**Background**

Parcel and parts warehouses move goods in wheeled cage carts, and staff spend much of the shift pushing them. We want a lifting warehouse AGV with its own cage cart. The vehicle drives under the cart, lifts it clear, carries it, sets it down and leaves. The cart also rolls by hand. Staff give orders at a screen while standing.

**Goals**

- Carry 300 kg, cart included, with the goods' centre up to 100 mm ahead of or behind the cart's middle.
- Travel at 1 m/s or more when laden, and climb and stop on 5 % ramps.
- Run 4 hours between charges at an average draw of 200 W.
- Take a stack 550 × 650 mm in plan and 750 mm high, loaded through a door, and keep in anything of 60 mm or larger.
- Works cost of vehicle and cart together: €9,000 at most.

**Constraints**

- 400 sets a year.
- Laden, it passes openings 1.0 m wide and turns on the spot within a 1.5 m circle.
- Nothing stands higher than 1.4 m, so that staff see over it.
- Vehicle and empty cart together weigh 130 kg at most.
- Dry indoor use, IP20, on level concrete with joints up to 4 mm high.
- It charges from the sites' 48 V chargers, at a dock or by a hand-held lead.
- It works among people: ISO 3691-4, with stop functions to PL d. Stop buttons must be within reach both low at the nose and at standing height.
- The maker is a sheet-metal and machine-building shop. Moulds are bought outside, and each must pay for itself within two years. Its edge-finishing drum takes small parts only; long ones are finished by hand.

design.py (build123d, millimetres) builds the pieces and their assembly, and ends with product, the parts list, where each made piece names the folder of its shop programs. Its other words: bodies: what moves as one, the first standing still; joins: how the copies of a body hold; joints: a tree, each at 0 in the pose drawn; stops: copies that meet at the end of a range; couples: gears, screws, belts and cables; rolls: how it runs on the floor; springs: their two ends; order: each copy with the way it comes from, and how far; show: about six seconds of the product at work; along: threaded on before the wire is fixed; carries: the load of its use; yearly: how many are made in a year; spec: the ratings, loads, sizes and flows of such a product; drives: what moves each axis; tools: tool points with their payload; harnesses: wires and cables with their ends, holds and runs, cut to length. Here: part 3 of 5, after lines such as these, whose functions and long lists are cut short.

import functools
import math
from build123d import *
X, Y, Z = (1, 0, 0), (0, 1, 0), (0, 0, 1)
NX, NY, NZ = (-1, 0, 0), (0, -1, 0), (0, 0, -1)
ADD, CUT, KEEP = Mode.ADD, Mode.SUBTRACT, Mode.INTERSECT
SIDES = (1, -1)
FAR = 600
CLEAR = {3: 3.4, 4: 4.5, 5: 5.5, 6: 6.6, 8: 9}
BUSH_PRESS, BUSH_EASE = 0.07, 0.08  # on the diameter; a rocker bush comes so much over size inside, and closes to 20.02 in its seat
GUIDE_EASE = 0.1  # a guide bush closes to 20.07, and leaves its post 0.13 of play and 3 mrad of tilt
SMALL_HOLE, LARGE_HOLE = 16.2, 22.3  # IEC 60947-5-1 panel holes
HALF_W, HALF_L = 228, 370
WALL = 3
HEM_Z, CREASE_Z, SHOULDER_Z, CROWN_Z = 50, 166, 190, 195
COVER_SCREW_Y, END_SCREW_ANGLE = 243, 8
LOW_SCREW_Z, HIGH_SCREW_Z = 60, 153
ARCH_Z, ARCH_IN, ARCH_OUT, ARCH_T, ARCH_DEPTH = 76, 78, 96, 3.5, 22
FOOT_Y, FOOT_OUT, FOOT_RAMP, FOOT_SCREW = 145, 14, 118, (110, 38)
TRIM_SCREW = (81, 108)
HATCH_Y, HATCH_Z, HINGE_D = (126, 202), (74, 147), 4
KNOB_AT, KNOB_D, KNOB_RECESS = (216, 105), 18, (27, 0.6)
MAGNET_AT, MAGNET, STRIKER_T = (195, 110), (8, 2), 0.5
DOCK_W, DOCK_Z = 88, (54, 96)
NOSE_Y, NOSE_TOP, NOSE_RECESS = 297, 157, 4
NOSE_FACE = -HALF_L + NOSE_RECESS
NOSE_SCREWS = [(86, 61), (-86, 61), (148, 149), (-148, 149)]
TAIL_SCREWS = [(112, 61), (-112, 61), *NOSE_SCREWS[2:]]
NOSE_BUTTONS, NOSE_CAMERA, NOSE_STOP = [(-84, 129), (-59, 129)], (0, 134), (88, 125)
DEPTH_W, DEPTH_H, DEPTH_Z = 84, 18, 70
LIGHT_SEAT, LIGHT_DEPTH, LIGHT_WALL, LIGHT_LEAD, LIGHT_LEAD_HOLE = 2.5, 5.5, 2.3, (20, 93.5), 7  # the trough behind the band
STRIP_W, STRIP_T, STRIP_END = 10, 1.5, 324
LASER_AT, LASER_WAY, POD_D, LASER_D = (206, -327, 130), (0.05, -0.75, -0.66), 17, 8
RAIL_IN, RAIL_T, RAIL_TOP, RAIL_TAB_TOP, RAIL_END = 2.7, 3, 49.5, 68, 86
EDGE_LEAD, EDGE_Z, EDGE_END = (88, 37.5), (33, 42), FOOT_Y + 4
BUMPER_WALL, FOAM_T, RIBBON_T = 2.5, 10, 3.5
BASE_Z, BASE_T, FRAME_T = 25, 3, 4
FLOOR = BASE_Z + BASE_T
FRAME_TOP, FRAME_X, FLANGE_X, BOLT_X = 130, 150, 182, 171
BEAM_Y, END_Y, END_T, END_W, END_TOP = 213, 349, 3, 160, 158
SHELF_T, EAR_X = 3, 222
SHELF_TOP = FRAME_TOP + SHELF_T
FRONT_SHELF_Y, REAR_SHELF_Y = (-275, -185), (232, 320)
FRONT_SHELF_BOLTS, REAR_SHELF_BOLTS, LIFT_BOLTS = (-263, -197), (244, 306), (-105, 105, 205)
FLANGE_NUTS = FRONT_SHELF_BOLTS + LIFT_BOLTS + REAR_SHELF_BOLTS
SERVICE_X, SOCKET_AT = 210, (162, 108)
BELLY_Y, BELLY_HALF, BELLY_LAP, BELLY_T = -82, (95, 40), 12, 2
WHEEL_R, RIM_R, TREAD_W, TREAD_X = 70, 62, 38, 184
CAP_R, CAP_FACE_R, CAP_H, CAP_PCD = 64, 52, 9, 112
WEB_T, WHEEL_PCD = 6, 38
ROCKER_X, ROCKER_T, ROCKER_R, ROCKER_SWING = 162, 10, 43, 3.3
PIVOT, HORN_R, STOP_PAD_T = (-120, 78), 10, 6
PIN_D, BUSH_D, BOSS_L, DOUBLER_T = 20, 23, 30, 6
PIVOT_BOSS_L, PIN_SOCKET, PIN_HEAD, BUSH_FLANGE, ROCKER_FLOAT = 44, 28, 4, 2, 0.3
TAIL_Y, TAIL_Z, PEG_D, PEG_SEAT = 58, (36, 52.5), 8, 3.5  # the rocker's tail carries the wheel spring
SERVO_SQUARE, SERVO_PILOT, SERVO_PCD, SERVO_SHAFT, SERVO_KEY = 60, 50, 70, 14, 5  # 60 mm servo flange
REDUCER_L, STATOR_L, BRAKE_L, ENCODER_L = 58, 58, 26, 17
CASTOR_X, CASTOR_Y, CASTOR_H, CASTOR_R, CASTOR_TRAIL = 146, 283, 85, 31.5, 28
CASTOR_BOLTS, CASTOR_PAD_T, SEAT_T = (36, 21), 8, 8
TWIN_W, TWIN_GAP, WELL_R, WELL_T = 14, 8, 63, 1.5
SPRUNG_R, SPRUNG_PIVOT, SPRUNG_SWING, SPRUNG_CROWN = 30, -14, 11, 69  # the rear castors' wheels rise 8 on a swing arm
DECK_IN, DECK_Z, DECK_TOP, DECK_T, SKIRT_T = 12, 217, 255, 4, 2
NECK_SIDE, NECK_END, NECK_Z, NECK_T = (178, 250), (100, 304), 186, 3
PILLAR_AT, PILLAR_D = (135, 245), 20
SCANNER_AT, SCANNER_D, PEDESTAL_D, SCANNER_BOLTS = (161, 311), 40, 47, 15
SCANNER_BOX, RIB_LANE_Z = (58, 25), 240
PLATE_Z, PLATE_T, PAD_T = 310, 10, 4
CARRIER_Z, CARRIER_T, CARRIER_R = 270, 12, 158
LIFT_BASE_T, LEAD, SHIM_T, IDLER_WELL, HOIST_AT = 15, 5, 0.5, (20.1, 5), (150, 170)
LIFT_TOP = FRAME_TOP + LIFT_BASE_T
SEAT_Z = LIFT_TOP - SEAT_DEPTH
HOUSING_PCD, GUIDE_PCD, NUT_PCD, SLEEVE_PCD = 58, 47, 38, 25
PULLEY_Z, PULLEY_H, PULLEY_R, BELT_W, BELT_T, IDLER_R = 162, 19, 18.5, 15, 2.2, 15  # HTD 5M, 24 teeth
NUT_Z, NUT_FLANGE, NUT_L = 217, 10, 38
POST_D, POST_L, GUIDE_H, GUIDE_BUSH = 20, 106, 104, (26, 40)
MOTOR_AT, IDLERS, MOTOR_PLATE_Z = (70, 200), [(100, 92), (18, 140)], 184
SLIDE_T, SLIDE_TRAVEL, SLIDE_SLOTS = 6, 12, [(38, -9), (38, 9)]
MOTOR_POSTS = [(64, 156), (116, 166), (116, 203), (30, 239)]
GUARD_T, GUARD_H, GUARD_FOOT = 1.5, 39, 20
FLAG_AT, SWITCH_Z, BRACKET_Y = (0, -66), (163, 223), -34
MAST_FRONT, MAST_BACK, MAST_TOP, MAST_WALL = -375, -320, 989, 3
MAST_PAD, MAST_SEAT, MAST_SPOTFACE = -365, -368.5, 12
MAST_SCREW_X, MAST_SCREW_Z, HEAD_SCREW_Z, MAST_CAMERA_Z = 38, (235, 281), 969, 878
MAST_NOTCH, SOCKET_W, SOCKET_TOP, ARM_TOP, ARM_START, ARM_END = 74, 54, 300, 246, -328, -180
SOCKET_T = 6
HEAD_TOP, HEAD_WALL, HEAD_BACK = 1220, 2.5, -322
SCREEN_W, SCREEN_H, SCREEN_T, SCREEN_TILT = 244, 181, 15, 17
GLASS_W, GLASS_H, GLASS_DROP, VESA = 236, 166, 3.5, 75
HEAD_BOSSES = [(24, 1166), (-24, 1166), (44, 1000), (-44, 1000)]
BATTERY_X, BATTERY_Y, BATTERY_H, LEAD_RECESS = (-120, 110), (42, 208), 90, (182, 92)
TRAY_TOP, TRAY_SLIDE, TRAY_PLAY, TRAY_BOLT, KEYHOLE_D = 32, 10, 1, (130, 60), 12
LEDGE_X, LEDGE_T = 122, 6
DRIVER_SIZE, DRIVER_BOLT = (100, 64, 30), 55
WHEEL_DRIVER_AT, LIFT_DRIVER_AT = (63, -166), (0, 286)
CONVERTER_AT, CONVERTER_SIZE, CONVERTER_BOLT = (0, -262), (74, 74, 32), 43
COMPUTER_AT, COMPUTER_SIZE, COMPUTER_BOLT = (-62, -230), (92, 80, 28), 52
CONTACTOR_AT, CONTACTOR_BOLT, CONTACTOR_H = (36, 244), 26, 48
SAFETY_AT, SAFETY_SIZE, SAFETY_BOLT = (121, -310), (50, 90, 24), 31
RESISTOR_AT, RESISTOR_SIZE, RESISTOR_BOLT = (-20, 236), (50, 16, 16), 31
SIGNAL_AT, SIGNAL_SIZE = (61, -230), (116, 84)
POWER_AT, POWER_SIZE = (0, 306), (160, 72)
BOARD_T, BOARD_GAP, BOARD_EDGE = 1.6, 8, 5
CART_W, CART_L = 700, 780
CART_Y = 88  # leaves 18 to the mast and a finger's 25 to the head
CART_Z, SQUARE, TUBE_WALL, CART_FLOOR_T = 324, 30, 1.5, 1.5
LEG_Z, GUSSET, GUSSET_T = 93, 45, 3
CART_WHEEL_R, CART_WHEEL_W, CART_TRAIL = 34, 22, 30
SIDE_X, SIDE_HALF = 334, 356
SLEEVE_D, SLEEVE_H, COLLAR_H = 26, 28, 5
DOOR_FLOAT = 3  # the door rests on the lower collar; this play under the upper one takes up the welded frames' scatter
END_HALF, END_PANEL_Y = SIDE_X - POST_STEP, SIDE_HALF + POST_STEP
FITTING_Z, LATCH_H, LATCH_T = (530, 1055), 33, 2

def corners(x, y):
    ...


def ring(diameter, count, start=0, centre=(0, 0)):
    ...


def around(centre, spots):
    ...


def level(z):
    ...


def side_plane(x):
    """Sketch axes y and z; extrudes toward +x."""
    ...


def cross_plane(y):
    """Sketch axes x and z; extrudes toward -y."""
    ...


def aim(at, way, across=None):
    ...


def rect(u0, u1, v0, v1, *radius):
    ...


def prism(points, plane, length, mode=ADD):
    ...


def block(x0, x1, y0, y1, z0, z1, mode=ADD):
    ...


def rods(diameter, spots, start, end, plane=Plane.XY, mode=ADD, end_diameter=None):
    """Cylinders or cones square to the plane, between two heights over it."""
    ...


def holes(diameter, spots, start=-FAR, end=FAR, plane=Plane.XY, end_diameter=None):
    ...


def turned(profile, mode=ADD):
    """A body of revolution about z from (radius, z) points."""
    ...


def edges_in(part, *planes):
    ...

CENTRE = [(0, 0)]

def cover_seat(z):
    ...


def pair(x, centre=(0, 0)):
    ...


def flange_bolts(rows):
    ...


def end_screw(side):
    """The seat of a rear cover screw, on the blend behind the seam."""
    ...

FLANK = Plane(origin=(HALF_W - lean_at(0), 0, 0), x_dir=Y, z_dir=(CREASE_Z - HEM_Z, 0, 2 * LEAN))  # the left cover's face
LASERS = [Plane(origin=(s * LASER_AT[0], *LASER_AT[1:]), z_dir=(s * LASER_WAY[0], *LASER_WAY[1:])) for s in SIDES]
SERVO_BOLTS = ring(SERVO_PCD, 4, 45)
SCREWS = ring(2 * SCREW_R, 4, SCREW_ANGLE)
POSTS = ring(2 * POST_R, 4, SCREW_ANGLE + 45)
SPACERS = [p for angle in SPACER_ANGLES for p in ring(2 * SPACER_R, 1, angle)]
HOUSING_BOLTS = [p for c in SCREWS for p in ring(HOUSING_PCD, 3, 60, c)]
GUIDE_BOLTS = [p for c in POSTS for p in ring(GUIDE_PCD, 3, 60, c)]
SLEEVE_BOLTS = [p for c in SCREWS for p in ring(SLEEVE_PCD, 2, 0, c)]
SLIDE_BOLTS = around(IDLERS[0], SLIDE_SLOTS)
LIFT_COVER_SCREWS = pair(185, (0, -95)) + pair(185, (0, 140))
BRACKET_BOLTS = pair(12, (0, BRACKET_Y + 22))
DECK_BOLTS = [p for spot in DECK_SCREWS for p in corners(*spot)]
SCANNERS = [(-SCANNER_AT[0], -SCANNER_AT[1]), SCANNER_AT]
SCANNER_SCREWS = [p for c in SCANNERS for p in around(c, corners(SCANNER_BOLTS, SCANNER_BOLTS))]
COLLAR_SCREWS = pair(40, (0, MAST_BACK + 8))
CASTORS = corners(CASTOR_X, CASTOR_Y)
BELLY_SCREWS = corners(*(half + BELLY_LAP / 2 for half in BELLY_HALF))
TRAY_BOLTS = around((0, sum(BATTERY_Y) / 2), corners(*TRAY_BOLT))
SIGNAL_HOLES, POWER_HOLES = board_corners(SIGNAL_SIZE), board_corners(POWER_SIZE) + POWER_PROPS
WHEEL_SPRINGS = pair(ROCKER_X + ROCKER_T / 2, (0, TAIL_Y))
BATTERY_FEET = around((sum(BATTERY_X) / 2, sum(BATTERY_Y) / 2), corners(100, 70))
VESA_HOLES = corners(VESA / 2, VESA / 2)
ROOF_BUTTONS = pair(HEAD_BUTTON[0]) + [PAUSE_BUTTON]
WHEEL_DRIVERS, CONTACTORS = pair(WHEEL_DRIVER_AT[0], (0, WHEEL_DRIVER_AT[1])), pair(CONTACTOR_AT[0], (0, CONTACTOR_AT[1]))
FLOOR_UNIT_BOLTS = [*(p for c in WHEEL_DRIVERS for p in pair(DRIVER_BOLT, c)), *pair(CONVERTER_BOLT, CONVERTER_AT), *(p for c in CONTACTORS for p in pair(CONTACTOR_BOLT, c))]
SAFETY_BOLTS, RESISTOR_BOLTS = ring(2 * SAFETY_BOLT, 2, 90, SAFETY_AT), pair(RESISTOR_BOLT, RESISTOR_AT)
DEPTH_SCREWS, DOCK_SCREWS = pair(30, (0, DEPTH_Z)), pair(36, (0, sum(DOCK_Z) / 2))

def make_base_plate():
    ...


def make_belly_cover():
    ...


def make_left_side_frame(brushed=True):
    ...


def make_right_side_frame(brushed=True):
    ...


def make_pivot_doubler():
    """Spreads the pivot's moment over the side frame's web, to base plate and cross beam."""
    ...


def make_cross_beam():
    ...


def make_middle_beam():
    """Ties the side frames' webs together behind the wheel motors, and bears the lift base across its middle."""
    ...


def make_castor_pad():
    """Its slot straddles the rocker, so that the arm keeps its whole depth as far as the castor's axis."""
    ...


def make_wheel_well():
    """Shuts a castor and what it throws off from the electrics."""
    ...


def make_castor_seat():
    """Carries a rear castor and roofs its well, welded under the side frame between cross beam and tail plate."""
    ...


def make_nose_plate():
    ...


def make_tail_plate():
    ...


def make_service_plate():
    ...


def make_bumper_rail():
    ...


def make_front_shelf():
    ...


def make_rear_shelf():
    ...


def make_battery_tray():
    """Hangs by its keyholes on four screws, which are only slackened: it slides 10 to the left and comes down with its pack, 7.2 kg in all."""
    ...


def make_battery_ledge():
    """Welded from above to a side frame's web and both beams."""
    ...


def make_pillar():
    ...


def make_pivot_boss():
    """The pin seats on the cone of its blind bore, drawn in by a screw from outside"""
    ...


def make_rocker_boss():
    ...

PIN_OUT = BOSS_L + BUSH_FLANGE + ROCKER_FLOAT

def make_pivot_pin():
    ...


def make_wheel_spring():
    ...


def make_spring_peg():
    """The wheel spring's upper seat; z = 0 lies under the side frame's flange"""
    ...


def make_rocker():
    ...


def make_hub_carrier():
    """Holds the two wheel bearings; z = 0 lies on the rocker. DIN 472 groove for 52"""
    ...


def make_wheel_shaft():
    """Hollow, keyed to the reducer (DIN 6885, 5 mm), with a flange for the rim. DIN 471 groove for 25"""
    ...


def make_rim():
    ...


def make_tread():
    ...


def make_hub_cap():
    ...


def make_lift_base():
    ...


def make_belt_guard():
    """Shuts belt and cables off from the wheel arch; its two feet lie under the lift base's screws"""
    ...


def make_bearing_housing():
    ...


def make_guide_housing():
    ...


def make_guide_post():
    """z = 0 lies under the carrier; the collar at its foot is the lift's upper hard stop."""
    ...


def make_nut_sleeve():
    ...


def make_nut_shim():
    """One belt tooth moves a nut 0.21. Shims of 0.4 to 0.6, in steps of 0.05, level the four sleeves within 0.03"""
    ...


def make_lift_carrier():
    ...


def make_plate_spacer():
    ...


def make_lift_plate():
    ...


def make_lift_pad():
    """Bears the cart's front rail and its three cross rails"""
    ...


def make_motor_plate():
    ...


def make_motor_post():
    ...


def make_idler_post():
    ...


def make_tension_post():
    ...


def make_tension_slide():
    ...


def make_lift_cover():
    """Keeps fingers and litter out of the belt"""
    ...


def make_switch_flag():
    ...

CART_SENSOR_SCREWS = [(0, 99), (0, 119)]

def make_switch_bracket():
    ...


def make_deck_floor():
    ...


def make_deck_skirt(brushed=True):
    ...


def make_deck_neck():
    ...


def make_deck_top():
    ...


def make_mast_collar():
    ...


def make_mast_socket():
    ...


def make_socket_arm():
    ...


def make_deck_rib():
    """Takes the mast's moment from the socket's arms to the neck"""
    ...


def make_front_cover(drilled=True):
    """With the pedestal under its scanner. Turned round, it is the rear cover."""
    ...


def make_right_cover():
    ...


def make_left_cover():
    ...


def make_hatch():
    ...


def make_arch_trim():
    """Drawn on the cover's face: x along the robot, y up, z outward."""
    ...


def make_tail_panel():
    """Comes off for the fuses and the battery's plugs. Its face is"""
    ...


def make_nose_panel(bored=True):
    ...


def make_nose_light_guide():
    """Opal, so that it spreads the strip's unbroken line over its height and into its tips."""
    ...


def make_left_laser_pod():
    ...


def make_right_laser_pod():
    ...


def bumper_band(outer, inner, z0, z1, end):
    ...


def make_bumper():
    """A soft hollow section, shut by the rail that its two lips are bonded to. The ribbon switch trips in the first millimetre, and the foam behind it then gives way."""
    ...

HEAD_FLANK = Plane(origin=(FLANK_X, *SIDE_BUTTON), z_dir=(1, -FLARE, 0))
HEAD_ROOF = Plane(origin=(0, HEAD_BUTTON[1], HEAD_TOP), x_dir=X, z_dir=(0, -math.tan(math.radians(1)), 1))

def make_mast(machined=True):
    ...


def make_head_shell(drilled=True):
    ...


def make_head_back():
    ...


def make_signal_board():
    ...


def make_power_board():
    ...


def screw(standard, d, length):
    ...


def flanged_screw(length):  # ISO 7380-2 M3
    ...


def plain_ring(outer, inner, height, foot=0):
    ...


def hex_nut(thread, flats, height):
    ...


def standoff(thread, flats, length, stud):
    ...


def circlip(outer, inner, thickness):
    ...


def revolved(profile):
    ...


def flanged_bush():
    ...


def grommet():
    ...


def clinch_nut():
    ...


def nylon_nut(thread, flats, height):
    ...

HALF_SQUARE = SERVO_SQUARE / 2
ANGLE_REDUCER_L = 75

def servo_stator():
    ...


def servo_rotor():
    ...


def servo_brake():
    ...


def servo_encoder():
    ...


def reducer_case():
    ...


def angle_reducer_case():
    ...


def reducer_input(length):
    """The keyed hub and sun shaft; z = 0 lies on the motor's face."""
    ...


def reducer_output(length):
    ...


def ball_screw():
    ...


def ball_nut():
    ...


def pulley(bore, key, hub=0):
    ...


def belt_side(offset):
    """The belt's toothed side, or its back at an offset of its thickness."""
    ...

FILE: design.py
def toothed_belt():
    with BuildPart() as part:
        extrude(belt_side(BELT_T), BELT_W, dir=Z)
        extrude(belt_side(0), BELT_W, dir=Z, mode=CUT)
    return part.part


def idler_stud():
    return revolved([(0, -9), (4, -9), (4, 0), (9, 0), (9, 1.4), (6, 1.4), (6, 17.6), (9, 17.6), (9, PULLEY_H), (0, PULLEY_H)])


def castor_plate():
    with BuildPart() as part:
        prism(rect(-44, 44, -29, 29, 7), level(CASTOR_H - 4), 4)
        rods(54, CENTRE, CASTOR_H - 11, CASTOR_H)
        holes(CLEAR[6], corners(*CASTOR_BOLTS))
    return part.part


def twin_axle(height):
    outside = TWIN_GAP / 2 + TWIN_W + 0.1
    rods(10, [(CASTOR_TRAIL, height)], -outside, outside, Plane.YZ)
    for start in (outside, -outside - 2):
        rods(15, [(CASTOR_TRAIL, height)], start, start + 2, Plane.YZ)


def castor_fork():
    """A blade between the twin wheels"""
    with BuildPart() as part:
        prism([(-22, 68), (-12, 52, 8), (CASTOR_TRAIL - 5, CASTOR_R - 11, 8), (CASTOR_TRAIL + 12, CASTOR_R - 9, 8), (26, 68)], side_plane(0.1 - TWIN_GAP / 2), TWIN_GAP - 0.2)
        rods(54, CENTRE, 66, CASTOR_H - 11.1)
        twin_axle(CASTOR_R)
    return part.part


def sprung_fork():
    """Two cheeks for the swing arm, and ahead of them the barrel of its disc springs"""
    with BuildPart() as part:
        prism([(SPRUNG_PIVOT - 12, SPRUNG_CROWN), (SPRUNG_PIVOT - 12, SPRUNG_R - 10, 9), (SPRUNG_PIVOT + 9, SPRUNG_R - 10, 9), (SPRUNG_PIVOT + 9, SPRUNG_CROWN)], side_plane(-10), 20)
        rods(28, [(0, SPRUNG_CROWN - 15)], 0, 32, cross_plane(SPRUNG_PIVOT - 8))
        block(-TWIN_GAP / 2, TWIN_GAP / 2, SPRUNG_PIVOT - 13, FAR, 0, FAR, CUT)
        rods(54, CENTRE, SPRUNG_CROWN, CASTOR_H - 11.1)
        rods(8, [(SPRUNG_PIVOT, SPRUNG_R)], -10, 10, Plane.YZ)
    return part.part


def sprung_arm():
    reach = CASTOR_TRAIL - SPRUNG_PIVOT
    crank = [(-9, -10, 8), (reach + 10, -10, 9), (reach + 10, 10, 9), (12, 13, 6), (4, 30, 4), (-6, 30, 4)]
    with BuildPart() as part:
        prism([(SPRUNG_PIVOT + y, SPRUNG_R + z, r) for y, z, r in crank], side_plane(0.1 - TWIN_GAP / 2), TWIN_GAP - 0.2)
        holes(8.1, [(SPRUNG_PIVOT, SPRUNG_R)], plane=Plane.YZ)
        twin_axle(SPRUNG_R)
    return part.part


def castor_wheel(radius, width, crown=4):
    half = [(5.05, width / 2), (10, width / 2), (12, width / 2 - 2.5), (radius - 11, width / 2 - 2.5), (radius - 9, width / 2), (radius, width / 2, crown)]
    return revolved(half + [(p[0], -p[1], *p[2:]) for p in reversed(half)])


# ---------------------------------------------------------------- cart castors

RACE_D, RACE_Z = 40, 83


def cart_castor_stem():
    return revolved([(0, RACE_Z), (RACE_D / 2, RACE_Z, 1), (RACE_D / 2, LEG_Z - 3, 2), (14, LEG_Z - 3), (14, LEG_Z), (6, LEG_Z), (6, LEG_Z + 15), (0, LEG_Z + 15)])


def cart_castor_fork(pedal_side):  # fork, axle and brake pedal as one
    half, axle = CART_WHEEL_W / 2 + 0.1, (CART_TRAIL, CART_WHEEL_R)
    with BuildPart() as part:
        rods(RACE_D, CENTRE, 0, RACE_Z - 0.1)
        block(-half - 3, half + 3, 0, CART_TRAIL + 9, 0, 73)
        prism([(-22, RACE_Z), (-22, 75), (-9, 70, 8), (12, 38, 20), (CART_TRAIL - 4, CART_WHEEL_R - 9, 6), (CART_TRAIL + 9, CART_WHEEL_R - 9, 8), (CART_TRAIL + 7, RACE_Z)], side_plane(-RACE_D), 2 * RACE_D, KEEP)
        block(-half, half, -FAR, FAR, 0, 70.5, CUT)
        rods(10, [axle], -half - 6, half + 6, Plane.YZ)
        pedal = [(-16, -2), (-14, 4), (8, 7), (38, 10), (38, 8), (16, 3), (6, -7), (-6, -7)]
        prism(around(axle, pedal), side_plane(pedal_side * (half + 5) - 1), 2)
        prism(around(axle, [(18, 8), (38, 10), (38, 8), (18, 6)]), side_plane(pedal_side * (half + 10) - 6), 12)
    return part.part


# ---------------------------------------------------------------- bought electrics

SILVER_HEAD = [(9.5, 0), (9, 1.5), (7, 1.5), (6.8, 1), (6.5, 1.8), (0, 2)]
CAMERA_HEAD = [(9.5, 0), (9, 1.2), (6, 1.2), (5, -0.5), (3, 0.6), (0, 1)]
STOP_HEAD = [(13.5, 0), (13.5, 9), (11, 9), (11, 10), (15, 11, 1), (15, 22, 3), (0, 23)]
GREEN_HEAD = [(11, 0), (11, 13), (14.5, 13), (14.5, 17), (20, 17), (20, 19), (12, 23, 15), (0, 23.5)]
PAUSE_HEAD = [(13.5, 0), (13.5, 4, 1.5), (0, 5)]
SOCKET_HEAD = [(14, 0), (14, 8), (11, 8), (11, 1), (0, 1)]
SMALL_BODY, LASER_L = 22, 30
DRIVER_SOCKETS = {"power": (-36, 0), "feedback": (-12, 0), "motor": (12, 0), "bus": (36, 0), "link": (36, -20), "resistor": (12, -20), "speed": (36, 20)}


def panel_unit(head, thread, length):
    return revolved([(0, -length), (thread / 2, -length), (thread / 2, 0), *head])


def isolator():
    with BuildPart() as part:
        turned([(0, -25), (17, -25), (17, -END_T), (11, -END_T), (11, 7), (KNOB_D / 2, 7), (KNOB_D / 2, 14), (0, 14)])
        block(-1.5, 1.5, -8, 8, 14, 16)
    return part.part


def eared_box(size, bolt, sockets=()):
    with BuildPart() as part:
        prism(rect(-size[0] / 2, size[0] / 2, -size[1] / 2, size[1] / 2, 3), Plane.XY, size[2])
        prism(rect(-bolt - 5, bolt + 5, -12, 12, 3), Plane.XY, 3)
        holes(CLEAR[3], pair(bolt))
        for x, y in sockets:
            block(x - 9, x + 9, y - 5, y + 5, size[2], size[2] + 2)
    return part.part


CONVERTER_SOCKETS = {"in": (20, 24), "out": (20, -24)}
COMPUTER_SOCKETS = {name: (x, y) for x, names in ((30, ("mast camera", "chin camera", "screen", "supply")), (-28, ("nose camera", "depth camera", "front scanner", "rear scanner"))) for name, y in zip(names, (-30, -12, 6, 24))}


def contactor():
    with BuildPart() as part:
        rods(40, CENTRE, 0, CONTACTOR_H)
        prism(rect(-CONTACTOR_BOLT - 5, CONTACTOR_BOLT + 5, -7, 7, 4), Plane.XY, 3)
        holes(CLEAR[3], pair(CONTACTOR_BOLT))
        rods(5, pair(11), CONTACTOR_H, CONTACTOR_H + 10)
    return part.part


def rounded_box(x, y, z, radius):
    with BuildPart() as part:
        prism(rect(*x, *y, radius), level(z[0]), z[1] - z[0])
    return part.part

def battery():
    """Its 65 cells stand at 22 pitch in seven staggered rows of ten and nine (220 x 136 x 74), with the BMS behind them.
    The two places left over, at the recess, take the leads"""
    with BuildPart() as part:
        add(rounded_box(BATTERY_X, BATTERY_Y, (0, BATTERY_H), 6))
        block(8, 64, LEAD_RECESS[0], FAR, LEAD_RECESS[1] - TRAY_TOP, FAR, CUT)
        holes(4, BATTERY_FEET, 0, 10)
    return part.part


def depth_camera():
    depth = -NOSE_FACE - END_Y - END_T
    with BuildPart() as part:
        prism(rect(-DEPTH_W / 2, DEPTH_W / 2, -DEPTH_H / 2, DEPTH_H / 2, 8.9), Plane.XY, depth)
        holes(6, [(-32, 0), (-15, 0), (20, 0), (33, 0)], depth - 0.6, depth)
        holes(10, [(-4, 0)], depth - 0.6, depth)
        holes(3, [(x, 0) for x, _ in DEPTH_SCREWS], 0, 7)
    return part.part


def touchscreen():
    with BuildPart() as part:
        prism(rect(-GLASS_W / 2, GLASS_W / 2, -GLASS_H / 2 - GLASS_DROP, GLASS_H / 2 - GLASS_DROP, 7), level(HEAD_WALL), SCREEN_T - HEAD_WALL)
        fillet(edges_in(part, level(HEAD_WALL)), 1.5)  # the fold of its back pan
        holes(4, VESA_HOLES, 0, HEAD_WALL + 7)
    return part.part


def chin_camera():
    with BuildPart() as part:
        prism(rect(-10.5, 10.5, -30, 30, 5), level(-HEAD_WALL - 13), 13)
        holes(9, [(0, -19), (0, 0), (0, 19)], -HEAD_WALL - 0.6, 0)
    return part.part


def scanner():
    with BuildPart() as part:
        turned([(0, CROWN_Z + 1), (SCANNER_D / 2 - 1, CROWN_Z + 1), (SCANNER_D / 2, DECK_Z + DECK_T), (25, DECK_Z + DECK_T), (25, DECK_TOP - DECK_T), (0, DECK_TOP - DECK_T)])
        block(0, SCANNER_BOX[0], -SCANNER_BOX[1], SCANNER_BOX[1], DECK_Z + DECK_T, DECK_TOP - DECK_T)  # its two evaluation channels
        holes(3, corners(SCANNER_BOLTS, SCANNER_BOLTS), DECK_TOP - DECK_T - 8, DECK_TOP)
    return part.part


def cart_sensor():
    with BuildPart() as part:
        block(-10, 10, SHELF_T, SHELF_T + 11, 93, 125)
        holes(3, CART_SENSOR_SCREWS, plane=Plane.XZ)
    return part.part


DOCK_CONTACTS = pair(17, (0, sum(DOCK_Z) / 2))


def dock_contact():
    with BuildPart() as part:
        prism(rect(-11, 11, -16, 16, 2), level(-1.5), 3)
        turned([(0, -12), (4, -12), (4, -9), (2.5, -9), (2.5, 0), (0, 0)])
    return part.part


def dock_block():
    contact = dock_contact()
    with BuildPart() as part:
        prism(rect(-DOCK_W / 2, DOCK_W / 2, *DOCK_Z, 5), Plane.XY, 16)
        with Locations(*[(x, z, 16) for x, z in DOCK_CONTACTS]):
            add(contact, mode=CUT)
        holes(CLEAR[3], DOCK_SCREWS)
        holes(8, DOCK_SCREWS, 8, 16)
    return part.part


def ribbon_switch():
    with BuildPart() as part:
        add(bumper_band(RAIL_IN - FOAM_T - RIBBON_T, RAIL_IN - FOAM_T, *EDGE_Z, EDGE_END))
        rods(6, [EDGE_LEAD], RAIL_IN - FOAM_T - HALF_L - 1, 8 - HALF_L, Plane.XZ)
    return part.part


def nose_strip():
    floor, middle = NOSE_RECESS + LIGHT_DEPTH, LIGHT_LEAD[1]
    return bumper_band(floor - STRIP_T, floor, middle - STRIP_W / 2, middle + STRIP_W / 2, STRIP_END)


def edge_foam():
    with BuildPart() as part:
        add(bumper_band(RAIL_IN - FOAM_T, RAIL_IN, *EDGE_Z, EDGE_END))
        holes(6.5, [EDGE_LEAD], plane=Plane.XZ)
    return part.part


HINGE_AT = (HATCH_Y[0] - HINGE_D / 2 - 0.3, -1)


def hinge_leaf(side):
    knuckle = (HATCH_Z[1] - HATCH_Z[0]) / 7
    with BuildPart() as part:
        block(HINGE_AT[0] + side * 3.2, HINGE_AT[0] + side * 14, *HATCH_Z, -WALL - 1, -WALL)
        for k in range(side > 0, 7, 2):
            low, high = HATCH_Z[0] + k * knuckle + 0.05, HATCH_Z[0] + (k + 1) * knuckle - 0.05
            rods(HINGE_D, [HINGE_AT], -high, -low, Plane.XZ)
            prism([(HINGE_AT[0] + side * u, w) for u, w in ((0, -1), (0, -WALL - 1), (4, -WALL - 1), (4, -WALL), (1.8, -WALL))], cross_plane(high), high - low)
    return part.part


def tie_mount():
    with BuildPart() as part:
        block(-6, 6, -6, 6, 0, 1)
        block(-5, 5, -3, 3, 0, 5)
        block(-2.5, 2.5, -3, 3, 1, 3.2, CUT)
    return part.part


# ---------------------------------------------------------------- places


def copies(piece, places):
    return [place * piece for place in places]


def on(z, spots, way=Z):
    return [aim((x, y, z), way, X) for x, y in spots]


def over(frames, w=0, spots=CENTRE, flip=False):
    """Places at a height over each of several frames; flipped, they face the other way."""
    return [getattr(frame, "location", frame) * Pos(u, v, w) * Rot(180 * flip, 0, 0) for frame in frames for u, v in spots]


def across(x, spots):
    """Places on the left and on the right side that face outward."""
    return [aim((s * x, y, z), (s, 0, 0), NY) for s in SIDES for y, z in spots]


HOME, HALF_TURN = Location(), Rot(Z=180)
AXLES = across(ROCKER_X, [(0, WHEEL_R)])
HUBS, SERVOS, RIMS = over(AXLES, ROCKER_T), over(AXLES, -REDUCER_L), over(AXLES, TREAD_X - ROCKER_X)
PIVOTS = across(ROCKER_X, [PIVOT])
PIVOT_BOSSES = [aim((s * (ROCKER_X - BUSH_FLANGE - PIVOT_BOSS_L), *PIVOT), (s, 0, 0), Z) for s in SIDES]
TWINS = [(x + s * (TWIN_GAP + TWIN_W) / 2, y) for x, y in CASTORS for s in SIDES]
FLANKS = [FLANK.location, HALF_TURN * FLANK.location]
NOSE, NOSE_PLATE, TAIL_PLATE, SERVICE = cross_plane(NOSE_FACE), cross_plane(-END_Y - END_T), HALF_TURN * cross_plane(-END_Y).location, side_plane(SERVICE_X + END_T)
LIFT_REDUCER = aim((*MOTOR_AT, MOTOR_PLATE_Z + FRAME_T), NZ, NX)
LIFT_SERVO = aim((MOTOR_AT[0] - ANGLE_REDUCER_L, MOTOR_AT[1], MOTOR_PLATE_Z + FRAME_T + HALF_SQUARE), X, Y)
BRACKET = cross_plane(BRACKET_Y)
SWITCHES = [(0, z) for z in SWITCH_Z]
SMALL_UNITS = [*over([NOSE], 0, NOSE_BUTTONS), HEAD_FLANK.location]
CAMERAS = [*over([NOSE], 0, [NOSE_CAMERA]), *over([cross_plane(MAST_FRONT)], 0, [(0, MAST_CAMERA_Z)])]
HEAD_STOP, HEAD_GREEN, HEAD_PAUSE = over([HEAD_ROOF], 0, ROOF_BUTTONS)
DRIVERS = [Pos(*WHEEL_DRIVERS[0], FLOOR), Pos(*WHEEL_DRIVERS[1], FLOOR) * HALF_TURN, Pos(*LIFT_DRIVER_AT, SHELF_TOP)]
SAFETY = Pos(*SAFETY_AT, DECK_Z + DECK_T) * Rot(Z=90)
SCANNER_PLACES = [turn * Pos(*SCANNERS[0]) for turn in (HOME, HALF_TURN)]
BOARDS = [(SHELF_TOP, around(SIGNAL_AT, SIGNAL_HOLES)), (FLOOR, around(POWER_AT, POWER_HOLES))]
TRIM_SCREWS, FOOT_SCREWS = pair(TRIM_SCREW[0], (0, TRIM_SCREW[1])), pair(FOOT_SCREW[0], (0, FOOT_SCREW[1]))
LEGS = around((0, CART_Y), corners((CART_W - SQUARE) / 2, (CART_L - SQUARE) / 2))
RAIL_Z = CART_Z + SQUARE / 2
HINGE_POST, LATCH_POST = (-SIDE_X, CART_Y - SIDE_HALF), (END_HALF, CART_Y - END_PANEL_Y)
SIDE_PANELS = [Pos(s * SIDE_X, CART_Y) * Rot(Z=90 * s) for s in SIDES]
REAR_PANEL, DOOR = Pos(0, CART_Y + END_PANEL_Y), Pos(0, CART_Y - END_PANEL_Y)
HINGE_Z = [z + s * COLLAR_H / 2 for z, s in zip(FITTING_Z, SIDES)]
HINGE_COLLAR_Z = [z - s * (SLEEVE_H / 2 + DOOR_FLOAT * (s < 0)) for z, s in zip(FITTING_Z, SIDES)]
LATCHES = [Pos(*LATCH_POST, z) for z in FITTING_Z]


def gussets():
    ways = [(x, y, way) for x, y in LEGS for way in (Vector(-x, 0).normalized(), Vector(0, CART_Y - y).normalized())]
    return [aim(Vector(x, y, CART_Z) + way * SQUARE / 2, way.cross(Vector(Z)), way) for x, y, way in ways]


def wheel_places(spots, trail, radius):
    return [aim((x, y + trail, radius), X, Y) for x, y in spots]


# Cable tie mounts: the piece each is stuck on, where, the way it faces, and the way the bundle runs
TRUNK_X, DECK_FLOOR = 174, DECK_Z + DECK_T
MAST_LANES = {"mast camera": -36, "chin camera": -20, "screen": -4, "head": 20}
TIES = {
    "power shelf": ("Rear shelf-1", (-158, 278, SHELF_TOP), Z, (-1, -1, 0)),
    **{f"power {k}": ("Lift base-1", (-TRUNK_X, y, LIFT_TOP), Z, NY) for k, y in enumerate((160, 80, 15, -85), 1)},
    **{f"beam {k}": ("Cross beam-1", (x, -BEAM_Y, FRAME_TOP - 7), Y, X) for k, x in enumerate((-100, -45), 1)},
    **{f"signal {k}": ("Lift base-1", (TRUNK_X, y, LIFT_TOP), Z, Y) for k, y in enumerate((-85, -15, 75, 170), 1)},
    "signal shelf": ("Rear shelf-1", (158, 278, SHELF_TOP), Z, (-1, 1, 0)),
    "tail": ("Rear shelf-1", (96, REAR_SHELF_Y[1] - 6, FRAME_TOP), NZ, Y),
    "sensors 1": ("Lift base-1", (-16, -150, LIFT_TOP), Z, Y),
    "sensors 2": ("Lift base-1", (32, -40, LIFT_TOP), Z, Y),
    "nose": ("Nose panel-1", (40, NOSE_FACE + WALL, 124), Y, NZ),
    "left laser": ("Nose panel-1", (120, NOSE_FACE + WALL, 111), Y, X),
    "right laser": ("Nose panel-1", (-110, NOSE_FACE + WALL, 111), Y, NX),
    "seat": ("Castor seat-1", (122, 274, CASTOR_H + SEAT_T), Z, (3, -2, 0)),
    "bus": ("Base plate-1", (0, -205, FLOOR), Z, NX),
    "front edge": ("Base plate-1", (-76, -320, FLOOR), Z, (-1, -2, 0)),
    "depth": ("Computer-1", (-98, COMPUTER_AT[1] - COMPUTER_SIZE[1] / 2, SHELF_TOP + 14), NY, Z),
    **{f"scanner {k}": ("Deck floor-1", (x, SCANNER_AT[1], DECK_FLOOR), Z, NX) for k, x in enumerate((50, -90), 1)},
    **{f"scanner {k}": ("Deck floor-1", (-186, y, DECK_FLOOR), Z, NY) for k, y in enumerate((210, 90, -30, -150), 3)},
    **{f"field {k}": ("Deck floor-1", (186, y, DECK_FLOOR), Z, NY) for k, y in enumerate((210, 90, -30, -150), 1)},
    **{f"rib {k}": ("Deck rib-1", (x, ARM_END, RIB_LANE_Z), NY, X) for k, x in enumerate((-100, 0, 100), 1)},
    **{f"speed {k}": ("Deck floor-1", (x, ARM_END + 2, DECK_Z), NZ, X) for k, x in enumerate((-55, 35), 1)},
    **{name: ("Deck floor-1", (x, MAST_BACK + 18, DECK_FLOOR), Z, Y) for name, x in MAST_LANES.items()},
    "head wall": ("Head shell-1", HEAD_FLANK.origin - HEAD_FLANK.z_dir * HEAD_WALL - Vector(0, 0, 55), -HEAD_FLANK.z_dir, Z),
}


if __name__ == "__main__":
    assembly = Compound(children=[
        *copies(make_base_plate(), [Pos(Z=BASE_Z)]),  # Base plate
        *copies(make_left_side_frame(), [HOME]),  # Left side frame
        *copies(make_right_side_frame(), [HOME]),  # Right side frame
        *copies(make_cross_beam(), over([cross_plane(-BEAM_Y), cross_plane(BEAM_Y + FRAME_T)])),  # Cross beam
        *copies(make_middle_beam(), over([cross_plane(BATTERY_Y[0] - 2)])),  # Middle beam
        *copies(make_castor_seat(), [Pos(CASTOR_X, CASTOR_Y, CASTOR_H), Pos(-CASTOR_X, CASTOR_Y, CASTOR_H + SEAT_T) * Rot(Y=180)]),  # Castor seat
        *copies(make_nose_plate(), over([NOSE_PLATE], -END_T)),  # Nose plate
        *copies(make_tail_plate(), [TAIL_PLATE]),  # Tail plate
        *copies(make_service_plate(), over([SERVICE], -END_T)),  # Service plate
        *copies(make_bumper_rail(), [HALF_TURN, HOME]),  # Bumper rail
        *copies(make_pivot_doubler(), over([side_plane(FRAME_X - DOUBLER_T), side_plane(-FRAME_X)])),  # Pivot doubler
        *copies(make_pivot_boss(), PIVOT_BOSSES),  # Pivot boss
        *copies(make_wheel_well(), [aim((x, y, (FLOOR + CASTOR_H) / 2), (0, 0, x * y), (x, 0, 0)) for x, y in CASTORS]),  # Wheel well
        *copies(make_battery_ledge(), [Pos(Z=TRAY_TOP + LEDGE_T / 2) * Rot(Y=turn) for turn in (0, 180)]),  # Battery ledge
        *copies(make_belly_cover(), on(BASE_Z, [(0, BELLY_Y)], NZ)),  # Belly cover
        *copies(screw(10642, 3, 6), on(BASE_Z - BELLY_T, around((0, BELLY_Y), BELLY_SCREWS), NZ)),  # Belly screw
        *copies(clinch_nut(), on(FRAME_TOP - FRAME_T, [(s * BOLT_X, y) for s in SIDES for y in FLANGE_NUTS], NZ)),  # Clinch nut
        *copies(make_front_shelf(), [Pos(Z=FRAME_TOP)]),  # Front shelf
        *copies(make_rear_shelf(), [Pos(Z=FRAME_TOP)]),  # Rear shelf
        *copies(screw(7380, 6, 12), on(SHELF_TOP, flange_bolts(FRONT_SHELF_BOLTS + REAR_SHELF_BOLTS))),  # Shelf screw
        *copies(make_pillar(), on(SHELF_TOP, corners(*PILLAR_AT))),  # Pillar
        *copies(screw(7380, 8, 20), on(FRAME_TOP, corners(*PILLAR_AT), NZ) + on(DECK_Z + DECK_T, corners(*PILLAR_AT))),  # Pillar screw
        *copies(castor_plate(), on(0, CASTORS[:2])),  # Castor plate
        *copies(castor_fork(), on(0, CASTORS[:2])),  # Castor fork
        *copies(castor_wheel(CASTOR_R, TWIN_W, 5), wheel_places(TWINS[:4], CASTOR_TRAIL, CASTOR_R)),  # Castor wheel
        *copies(castor_plate(), on(0, CASTORS[2:])),  # Sprung castor plate
        *copies(sprung_fork(), on(0, CASTORS[2:])),  # Sprung castor fork
        *copies(sprung_arm(), on(0, CASTORS[2:])),  # Sprung castor arm
        *copies(castor_wheel(SPRUNG_R, TWIN_W, 5), wheel_places(TWINS[4:], CASTOR_TRAIL, SPRUNG_R)),  # Sprung castor wheel
        *copies(screw(4762, 6, 12), on(CASTOR_H - 4, [p for c in CASTORS for p in around(c, corners(*CASTOR_BOLTS))], NZ)),  # Castor screw
        *copies(make_rocker(), over([side_plane(ROCKER_X), side_plane(-ROCKER_X - ROCKER_T)])),  # Rocker
        *copies(make_rocker_boss(), PIVOTS),  # Rocker boss
        *copies(make_castor_pad(), [Pos(*CASTORS[0], CASTOR_H), Pos(*CASTORS[1], CASTOR_H + CASTOR_PAD_T) * Rot(Y=180)]),  # Castor pad
        *copies(flanged_bush(), [p for f in PIVOTS for p in over([f], flip=True) + over([f], BOSS_L)]),  # Rocker bush
        *copies(make_pivot_pin(), over(PIVOTS, PIN_OUT)),  # Pivot pin
        *copies(screw(4762, 8, 80), over(PIVOTS, PIN_OUT + PIN_HEAD)),  # Pivot screw
        *copies(make_spring_peg(), on(FRAME_TOP - FRAME_T, WHEEL_SPRINGS)),  # Spring peg
        *copies(make_wheel_spring(), on(TAIL_Z[1], WHEEL_SPRINGS)),  # Wheel spring
        *copies(rounded_box((-8, 8), (-10, 10), (-STOP_PAD_T, 0), 1), on(FRAME_TOP - FRAME_T, [(s * (ROCKER_X + ROCKER_T / 2), y) for s in SIDES for y in (0, -CASTOR_Y)])),  # Stop pad
        *copies(make_hub_carrier(), HUBS),  # Hub carrier
        *copies(screw(4762, 5, 25), over(HUBS, 7, SERVO_BOLTS)),  # Hub screw
        *copies(plain_ring(52, 33.8, 15), [p for f in HUBS for w in (1, 16) for p in over([f], w)]),  # Hub bearing outer
        *copies(plain_ring(33.6, 25, 15), [p for f in HUBS for w in (1, 16) for p in over([f], w)]),  # Hub bearing inner
        *copies(circlip(55, 46, 2), over(HUBS, 31)),  # Bore circlip
        *copies(circlip(30, 23.9, 1.2), over(HUBS, -0.2)),  # Shaft circlip
        *copies(make_wheel_shaft(), HUBS),  # Wheel shaft
        *copies(make_rim(), RIMS),  # Rim
        *copies(make_tread(), RIMS),  # Tread
        *copies(screw(7380, 6, 12), over(RIMS, TREAD_W, ring(WHEEL_PCD, 4, 45))),  # Wheel screw
        *copies(make_hub_cap(), over(RIMS, TREAD_W)),  # Hub cap
        *copies(screw(7380, 3, 8), over(RIMS, TREAD_W + 2, ring(CAP_PCD, 6, 30))),  # Cap screw
        *copies(reducer_case(), AXLES),  # Wheel reducer
        *copies(reducer_output(33), AXLES),  # Wheel reducer output
        *copies(reducer_input(47.5), SERVOS),  # Wheel reducer input
        *copies(servo_stator(), SERVOS),  # Wheel stator
        *copies(servo_rotor(), SERVOS),  # Wheel rotor
        *copies(servo_brake(), SERVOS),  # Wheel brake
        *copies(servo_encoder(), SERVOS),  # Wheel encoder
        *copies(screw(4762, 4, 16), over(SERVOS + [LIFT_SERVO], -7, SERVO_BOLTS, True)),  # Motor screw
        *copies(make_lift_base(), [Pos(Z=FRAME_TOP)]),  # Lift base
        *copies(make_belt_guard(), over([HOME, HALF_TURN], LIFT_TOP)),  # Belt guard
        *copies(screw(7380, 6, 25), on(LIFT_TOP + GUARD_T, flange_bolts(LIFT_BOLTS[:2])) + on(LIFT_TOP, flange_bolts(LIFT_BOLTS[2:]))),  # Lift base screw
        *copies(make_bearing_housing(), on(LIFT_TOP, SCREWS)),  # Bearing housing
        *copies(make_guide_housing(), on(LIFT_TOP, POSTS)),  # Guide housing
        *copies(screw(4762, 5, 16), on(LIFT_TOP + 7, HOUSING_BOLTS + GUIDE_BOLTS)),  # Housing screw
        *copies(plain_ring(32, 20.2, 10), [Pos(*c, SEAT_Z + w) for c in SCREWS for w in (0, 10)]),  # Screw bearing outer
        *copies(plain_ring(20, 12, 10), [Pos(*c, SEAT_Z + w) for c in SCREWS for w in (0, 10)]),  # Screw bearing inner
        *copies(hex_nut(12, 17, 8), on(SEAT_Z - 8, SCREWS)),  # Lock nut
        *copies(ball_screw(), on(0, SCREWS)),  # Ball screw
        *copies(ball_nut(), on(NUT_Z, SCREWS)),  # Ball nut
        *copies(make_nut_sleeve(), on(NUT_Z + NUT_FLANGE, SCREWS)),  # Nut sleeve
        *copies(make_nut_shim(), on(CARRIER_Z - SHIM_T, SCREWS)),  # Nut shim
        *copies(screw(7380, 5, 20), on(NUT_Z, [p for c in SCREWS for p in ring(NUT_PCD, 4, 45, c)], NZ)),  # Nut screw
        *copies(pulley(12, 4, 5), on(PULLEY_Z, SCREWS)),  # Screw pulley
        *copies(pulley(SERVO_SHAFT, SERVO_KEY), [Pos(*MOTOR_AT, PULLEY_Z) * HALF_TURN]),  # Motor pulley
        *copies(plain_ring(4, 0, 8, -8), [aim((MOTOR_AT[0], MOTOR_AT[1] + SERVO_SHAFT / 2 + 8, PULLEY_Z + PULLEY_H / 2), Y)]),  # Pulley set screw
        *copies(toothed_belt(), [Pos(Z=PULLEY_Z + 2)]),  # Lift belt
        *copies(make_idler_post(), on(LIFT_TOP, IDLERS[1:])),  # Idler post
        *copies(screw(7380, 8, 20), on(FRAME_TOP, IDLERS[1:], NZ)),  # Idler screw
        *copies(make_tension_post(), on(LIFT_TOP, IDLERS[:1])),  # Tension post
        *copies(make_tension_slide(), on(LIFT_TOP, IDLERS[:1])),  # Tension slide
        *copies(plain_ring(12, 6.4, 1.6), on(LIFT_TOP + SLIDE_T, SLIDE_BOLTS)),  # Slide washer
        *copies(screw(4762, 6, 20), on(LIFT_TOP + SLIDE_T + 1.6, SLIDE_BOLTS)),  # Slide screw
        *copies(make_lift_cover(), [Pos(Z=DECK_FLOOR)]),  # Lift cover
        *copies(screw(7380, 3, 5), on(DECK_FLOOR + GUARD_T, LIFT_COVER_SCREWS)),  # Lift cover screw
        *copies(idler_stud(), on(PULLEY_Z, IDLERS)),  # Idler stud
        *copies(plain_ring(2 * IDLER_R, 12.1, 16, 1.5), on(PULLEY_Z, IDLERS)),  # Idler roller
        *copies(make_motor_post(), on(LIFT_TOP, MOTOR_POSTS)),  # Motor post
        *copies(screw(7380, 6, 25), on(FRAME_TOP, MOTOR_POSTS, NZ)),  # Motor post screw
        *copies(make_motor_plate(), [Pos(Z=MOTOR_PLATE_Z)]),  # Motor plate
        *copies(screw(4762, 6, 12), on(MOTOR_PLATE_Z + FRAME_T, MOTOR_POSTS)),  # Motor plate screw
        *copies(angle_reducer_case(), [LIFT_REDUCER]),  # Lift reducer
        *copies(reducer_output(26), [LIFT_REDUCER]),  # Lift reducer output
        *copies(reducer_input(68), [LIFT_SERVO]),  # Lift reducer input
        *copies(screw(7380, 5, 12), over([LIFT_REDUCER], FRAME_T, SERVO_BOLTS)),  # Reducer screw
        *copies(servo_stator(), [LIFT_SERVO]),  # Lift stator
        *copies(servo_rotor(), [LIFT_SERVO]),  # Lift rotor
        *copies(servo_brake(), [LIFT_SERVO]),  # Lift brake
        *copies(servo_encoder(), [LIFT_SERVO]),  # Lift encoder
        *copies(plain_ring(GUIDE_BUSH[0] + BUSH_PRESS, POST_D + GUIDE_EASE, GUIDE_BUSH[1]), on(LIFT_TOP + GUIDE_H - GUIDE_BUSH[1], POSTS)),  # Guide bush
        *copies(make_guide_post(), on(CARRIER_Z, POSTS)),  # Guide post
        *copies(plain_ring(17, 6.4, 3), on(CARRIER_Z + CARRIER_T, POSTS)),  # Post washer
        *copies(screw(4762, 6, 20), on(CARRIER_Z + CARRIER_T + 3, POSTS)),  # Post screw
        *copies(make_lift_carrier(), [Pos(Z=CARRIER_Z)]),  # Lift carrier
        *copies(screw(4762, 4, 20), on(CARRIER_Z + CARRIER_T, SLEEVE_BOLTS)),  # Sleeve screw
        *copies(make_plate_spacer(), on(CARRIER_Z + CARRIER_T, SPACERS)),  # Plate spacer
        *copies(screw(4762, 6, 25), on(CARRIER_Z, SPACERS, NZ)),  # Spacer screw
        *copies(make_lift_plate(), [Pos(Z=PLATE_Z)]),  # Lift plate
        *copies(screw(10642, 6, 20), on(PLATE_Z + PLATE_T, SPACERS)),  # Lift plate screw
        *copies(make_lift_pad(), [Pos(Z=PLATE_Z + PLATE_T)]),  # Lift pad
        *copies(make_switch_flag(), on(CARRIER_Z, [FLAG_AT])),  # Switch flag
        *copies(screw(4762, 6, 20), on(CARRIER_Z + CARRIER_T, [FLAG_AT])),  # Flag screw
        *copies(make_switch_bracket(), [Pos(0, BRACKET_Y, LIFT_TOP)]),  # Switch bracket
        *copies(screw(4762, 5, 12), on(LIFT_TOP + SHELF_T, BRACKET_BOLTS)),  # Bracket screw
        *copies(plain_ring(12, 0, 35, -15), over([BRACKET], 0, SWITCHES)),  # Lift end sensor
        *copies(hex_nut(12, 17, 4), over([BRACKET], 0, SWITCHES) + over([BRACKET], -SHELF_T - 4, SWITCHES)),  # Sensor nut
        *copies(cart_sensor(), [Pos(0, BRACKET_Y, LIFT_TOP)]),  # Cart sensor
        *copies(screw(7380, 3, 8), over([BRACKET], 0, around((0, LIFT_TOP), CART_SENSOR_SCREWS)) + over([NOSE_PLATE], -END_T, DEPTH_SCREWS, True)),  # Sensor screw
        *copies(battery(), [Pos(Z=TRAY_TOP)]),  # Battery
        *copies(make_battery_tray(), [Pos(Z=TRAY_TOP - BASE_T)]),  # Battery tray
        *copies(screw(10642, 4, 10), on(TRAY_TOP - BASE_T, BATTERY_FEET, NZ)),  # Battery screw
        *copies(screw(7380, 6, 12), on(TRAY_TOP - BASE_T, TRAY_BOLTS, NZ)),  # Tray screw
        *copies(eared_box(DRIVER_SIZE, DRIVER_BOLT, DRIVER_SOCKETS.values()), DRIVERS),  # Servo driver
        *copies(eared_box(CONVERTER_SIZE, CONVERTER_BOLT, CONVERTER_SOCKETS.values()), on(FLOOR, [CONVERTER_AT])),  # Converter
        *copies(contactor(), on(FLOOR, CONTACTORS)),  # Contactor
        *copies(nylon_nut(5, 8, 4.7), on(FLOOR + CONTACTOR_H + 1, [p for c in CONTACTORS for p in pair(11, c)])),  # Terminal nut
        *copies(eared_box(COMPUTER_SIZE, COMPUTER_BOLT, COMPUTER_SOCKETS.values()), on(SHELF_TOP, [COMPUTER_AT])),  # Computer
        *copies(eared_box(SAFETY_SIZE, SAFETY_BOLT), [SAFETY]),  # Safety controller
        *copies(eared_box(RESISTOR_SIZE, RESISTOR_BOLT), on(LIFT_TOP, [RESISTOR_AT])),  # Brake resistor

        *copies(screw(4762, 3, 6), on(FLOOR + 3, FLOOR_UNIT_BOLTS) + on(SHELF_TOP + 3, pair(DRIVER_BOLT, LIFT_DRIVER_AT) + pair(COMPUTER_BOLT, COMPUTER_AT)) + on(LIFT_TOP + 3, RESISTOR_BOLTS) + on(DECK_FLOOR + 3, SAFETY_BOLTS)),  # Unit screw
        *copies(make_signal_board(), on(SHELF_TOP + BOARD_GAP, [SIGNAL_AT])),  # Signal board
        *copies(make_power_board(), on(FLOOR + BOARD_GAP, [POWER_AT])),  # Power board
        *copies(standoff(3, 5.5, BOARD_GAP, 3), [p for z, spots in BOARDS for p in on(z, spots)]),  # Board standoff
        *copies(screw(7380, 3, 6), [p for z, spots in BOARDS for p in on(z + BOARD_GAP + BOARD_T, spots)]),  # Board screw
        *copies(isolator(), over([SERVICE], 0, [KNOB_AT])),  # Isolator
        *copies(panel_unit(SOCKET_HEAD, 22, SMALL_BODY), over([SERVICE], 0, [SOCKET_AT])),  # Charge socket
        *copies(dock_block(), over([TAIL_PLATE], END_T)),  # Dock block
        *copies(dock_contact(), over([TAIL_PLATE], END_T + 16, DOCK_CONTACTS[:1])),  # Dock plus contact
        *copies(dock_contact(), over([TAIL_PLATE], END_T + 16, DOCK_CONTACTS[1:])),  # Dock minus contact
        *copies(screw(4762, 3, 12), over([TAIL_PLATE], END_T + 8, DOCK_SCREWS)),  # Dock screw
        *copies(make_bumper(), [HALF_TURN, HOME]),  # Bumper
        *copies(ribbon_switch(), [HALF_TURN, HOME]),  # Ribbon switch
        *copies(edge_foam(), [HALF_TURN, HOME]),  # Edge foam
        *copies(grommet(), over([NOSE_PLATE.offset(-END_T), TAIL_PLATE], 0, [(-EDGE_LEAD[0], EDGE_LEAD[1])])),  # Grommet
        *copies(make_nose_panel(), [HOME]),  # Nose panel
        *copies(screw(4762, 3, 6), over([NOSE_PLATE], 2.5, NOSE_SCREWS) + over([TAIL_PLATE], END_T + 2.5, TAIL_SCREWS)),  # Nose screw
        *copies(make_nose_light_guide(), [HOME]),  # Nose light guide
        *copies(nose_strip(), [HALF_TURN]),  # Nose light strip
        *copies(make_left_laser_pod(), [HOME]),  # Left laser pod
        *copies(make_right_laser_pod(), [HOME]),  # Right laser pod
        *copies(plain_ring(LASER_D, 0, LASER_L - 1, -LASER_L), over(LASERS)),  # Corner laser
        *copies(depth_camera(), over([NOSE_PLATE], 0, [(0, DEPTH_Z)])),  # Depth camera
        *copies(panel_unit(CAMERA_HEAD, 16, SMALL_BODY), CAMERAS),  # Colour camera
        *copies(panel_unit(SILVER_HEAD, 16, SMALL_BODY), SMALL_UNITS),  # Silver button
        *copies(hex_nut(16, 19, 3), over(SMALL_UNITS[:2] + CAMERAS, -WALL - 3) + over([SMALL_UNITS[2], HEAD_STOP, HEAD_GREEN, HEAD_PAUSE], -HEAD_WALL - 3) + over([NOSE], -WALL - 3, [NOSE_STOP])),  # Small panel nut
        *copies(panel_unit(STOP_HEAD, 16, SMALL_BODY), over([NOSE], 1, [NOSE_STOP]) + [HEAD_STOP]),  # Stop button
        *copies(plain_ring(38, SMALL_HOLE, 1), over([NOSE], 0, [NOSE_STOP])),  # Stop legend
        *copies(plain_ring(29, 27.1, 9), [HEAD_STOP]),  # Stop collar
        *copies(panel_unit(GREEN_HEAD, 16, SMALL_BODY), [HEAD_GREEN]),  # Green button
        *copies(plain_ring(26, 22, 13), [HEAD_GREEN]),  # Green bezel
        *copies(panel_unit(PAUSE_HEAD, 16, SMALL_BODY), [HEAD_PAUSE]),  # Pause button
        *copies(plain_ring(27, 22, 4), over([SERVICE], 0, [KNOB_AT]) + over([SERVICE], -END_T - 4, [SOCKET_AT])),  # Large panel nut
        *copies(make_front_cover(), [HOME]),  # Front cover
        *copies(make_front_cover(), [HALF_TURN]),  # Rear cover
        *copies(make_tail_panel(), [HALF_TURN]),  # Tail panel
        *copies(make_left_cover(), [HOME]),  # Left cover
        *copies(make_right_cover(), [HALF_TURN]),  # Right cover
        *copies(flanged_screw(8), [turn * end_screw(s).location for turn in (HALF_TURN, HOME) for s in SIDES] + across(cover_seat(LOW_SCREW_Z), pair(COVER_SCREW_Y, (0, LOW_SCREW_Z)))),  # Cover screw
        *copies(flanged_screw(10), across(cover_seat(HIGH_SCREW_Z), pair(COVER_SCREW_Y, (0, HIGH_SCREW_Z)))),  # Cover top screw
        *copies(make_hatch(), FLANKS[:1]),  # Hatch
        *copies(hinge_leaf(-1), FLANKS[:1]),  # Hinge fixed leaf
        *copies(hinge_leaf(1), FLANKS[:1]),  # Hinge moving leaf
        *copies(plain_ring(MAGNET[0], 0, MAGNET[1]), over([FLANK], -WALL - STRIKER_T - MAGNET[1], [MAGNET_AT])),  # Hatch magnet
        *copies(plain_ring(MAGNET[0] - 0.5, 0, STRIKER_T), over([FLANK], -WALL - STRIKER_T, [MAGNET_AT])),  # Hatch striker
        *copies(make_arch_trim(), FLANKS),  # Arch trim
        *copies(screw(10642, 3, 12), over(FLANKS, ARCH_T, TRIM_SCREWS)),  # Trim screw
        *copies(nylon_nut(3, 5.5, 2.4), [p * Rot(Z=30) for p in over(FLANKS, -WALL, TRIM_SCREWS, True)]),  # Trim nut
        *copies(screw(7380, 3, 8), over(FLANKS, -0.5, FOOT_SCREWS)),  # Foot screw
        *copies(make_deck_floor(), [Pos(Z=DECK_Z)]),  # Deck floor
        *copies(make_deck_skirt(), [Pos(Z=(DECK_Z + DECK_TOP) / 2) * Rot(Y=turn) for turn in (0, 180)]),  # Deck skirt
        *copies(make_deck_neck(), [Pos(Z=NECK_Z), Pos(Z=NECK_Z) * HALF_TURN]),  # Deck neck
        *copies(make_mast_socket(), [HOME]),  # Mast socket
        *copies(make_socket_arm(), over([side_plane(SOCKET_W - SOCKET_T), side_plane(-SOCKET_W)])),  # Socket arm
        *copies(make_deck_rib(), over([cross_plane(ARM_END + SOCKET_T)])),  # Deck rib
        *copies(standoff(4, 7, DECK_TOP - DECK_Z - 2 * DECK_T, DECK_T), on(DECK_Z + DECK_T, DECK_BOLTS)),  # Deck standoff
        *copies(make_deck_top(), [Pos(Z=DECK_TOP - DECK_T)]),  # Deck top
        *copies(screw(10642, 4, 10), on(DECK_TOP, DECK_BOLTS)),  # Deck screw
        *copies(scanner(), SCANNER_PLACES),  # Scanner
        *copies(screw(10642, 3, 10), on(DECK_TOP, SCANNER_SCREWS)),  # Scanner screw
        *copies(make_mast_collar(), [Pos(Z=DECK_TOP)]),  # Mast collar
        *copies(screw(10642, 3, 8), on(DECK_TOP + DECK_T, COLLAR_SCREWS)),  # Collar screw
        *copies(make_mast(), [HOME]),  # Mast
        *copies(screw(7380, 6, 10), over([cross_plane(MAST_SEAT)], 0, [p for z in MAST_SCREW_Z for p in pair(MAST_SCREW_X, (0, z))])),  # Mast screw
        *copies(make_head_shell(), [HOME]),  # Head shell
        *copies(plain_ring(6, 5, 6, -6), over([cross_plane(MAST_PAD)], 0, pair(MAST_SCREW_X, (0, HEAD_SCREW_Z))) + over([cross_plane(HEAD_BACK)], 0, HEAD_BOSSES, True)),  # Head insert
        *copies(screw(7380, 5, 10), over([cross_plane(MAST_SEAT)], 0, pair(MAST_SCREW_X, (0, HEAD_SCREW_Z)))),  # Head screw
        *copies(make_head_back(), over([cross_plane(MAST_BACK)])),  # Head back
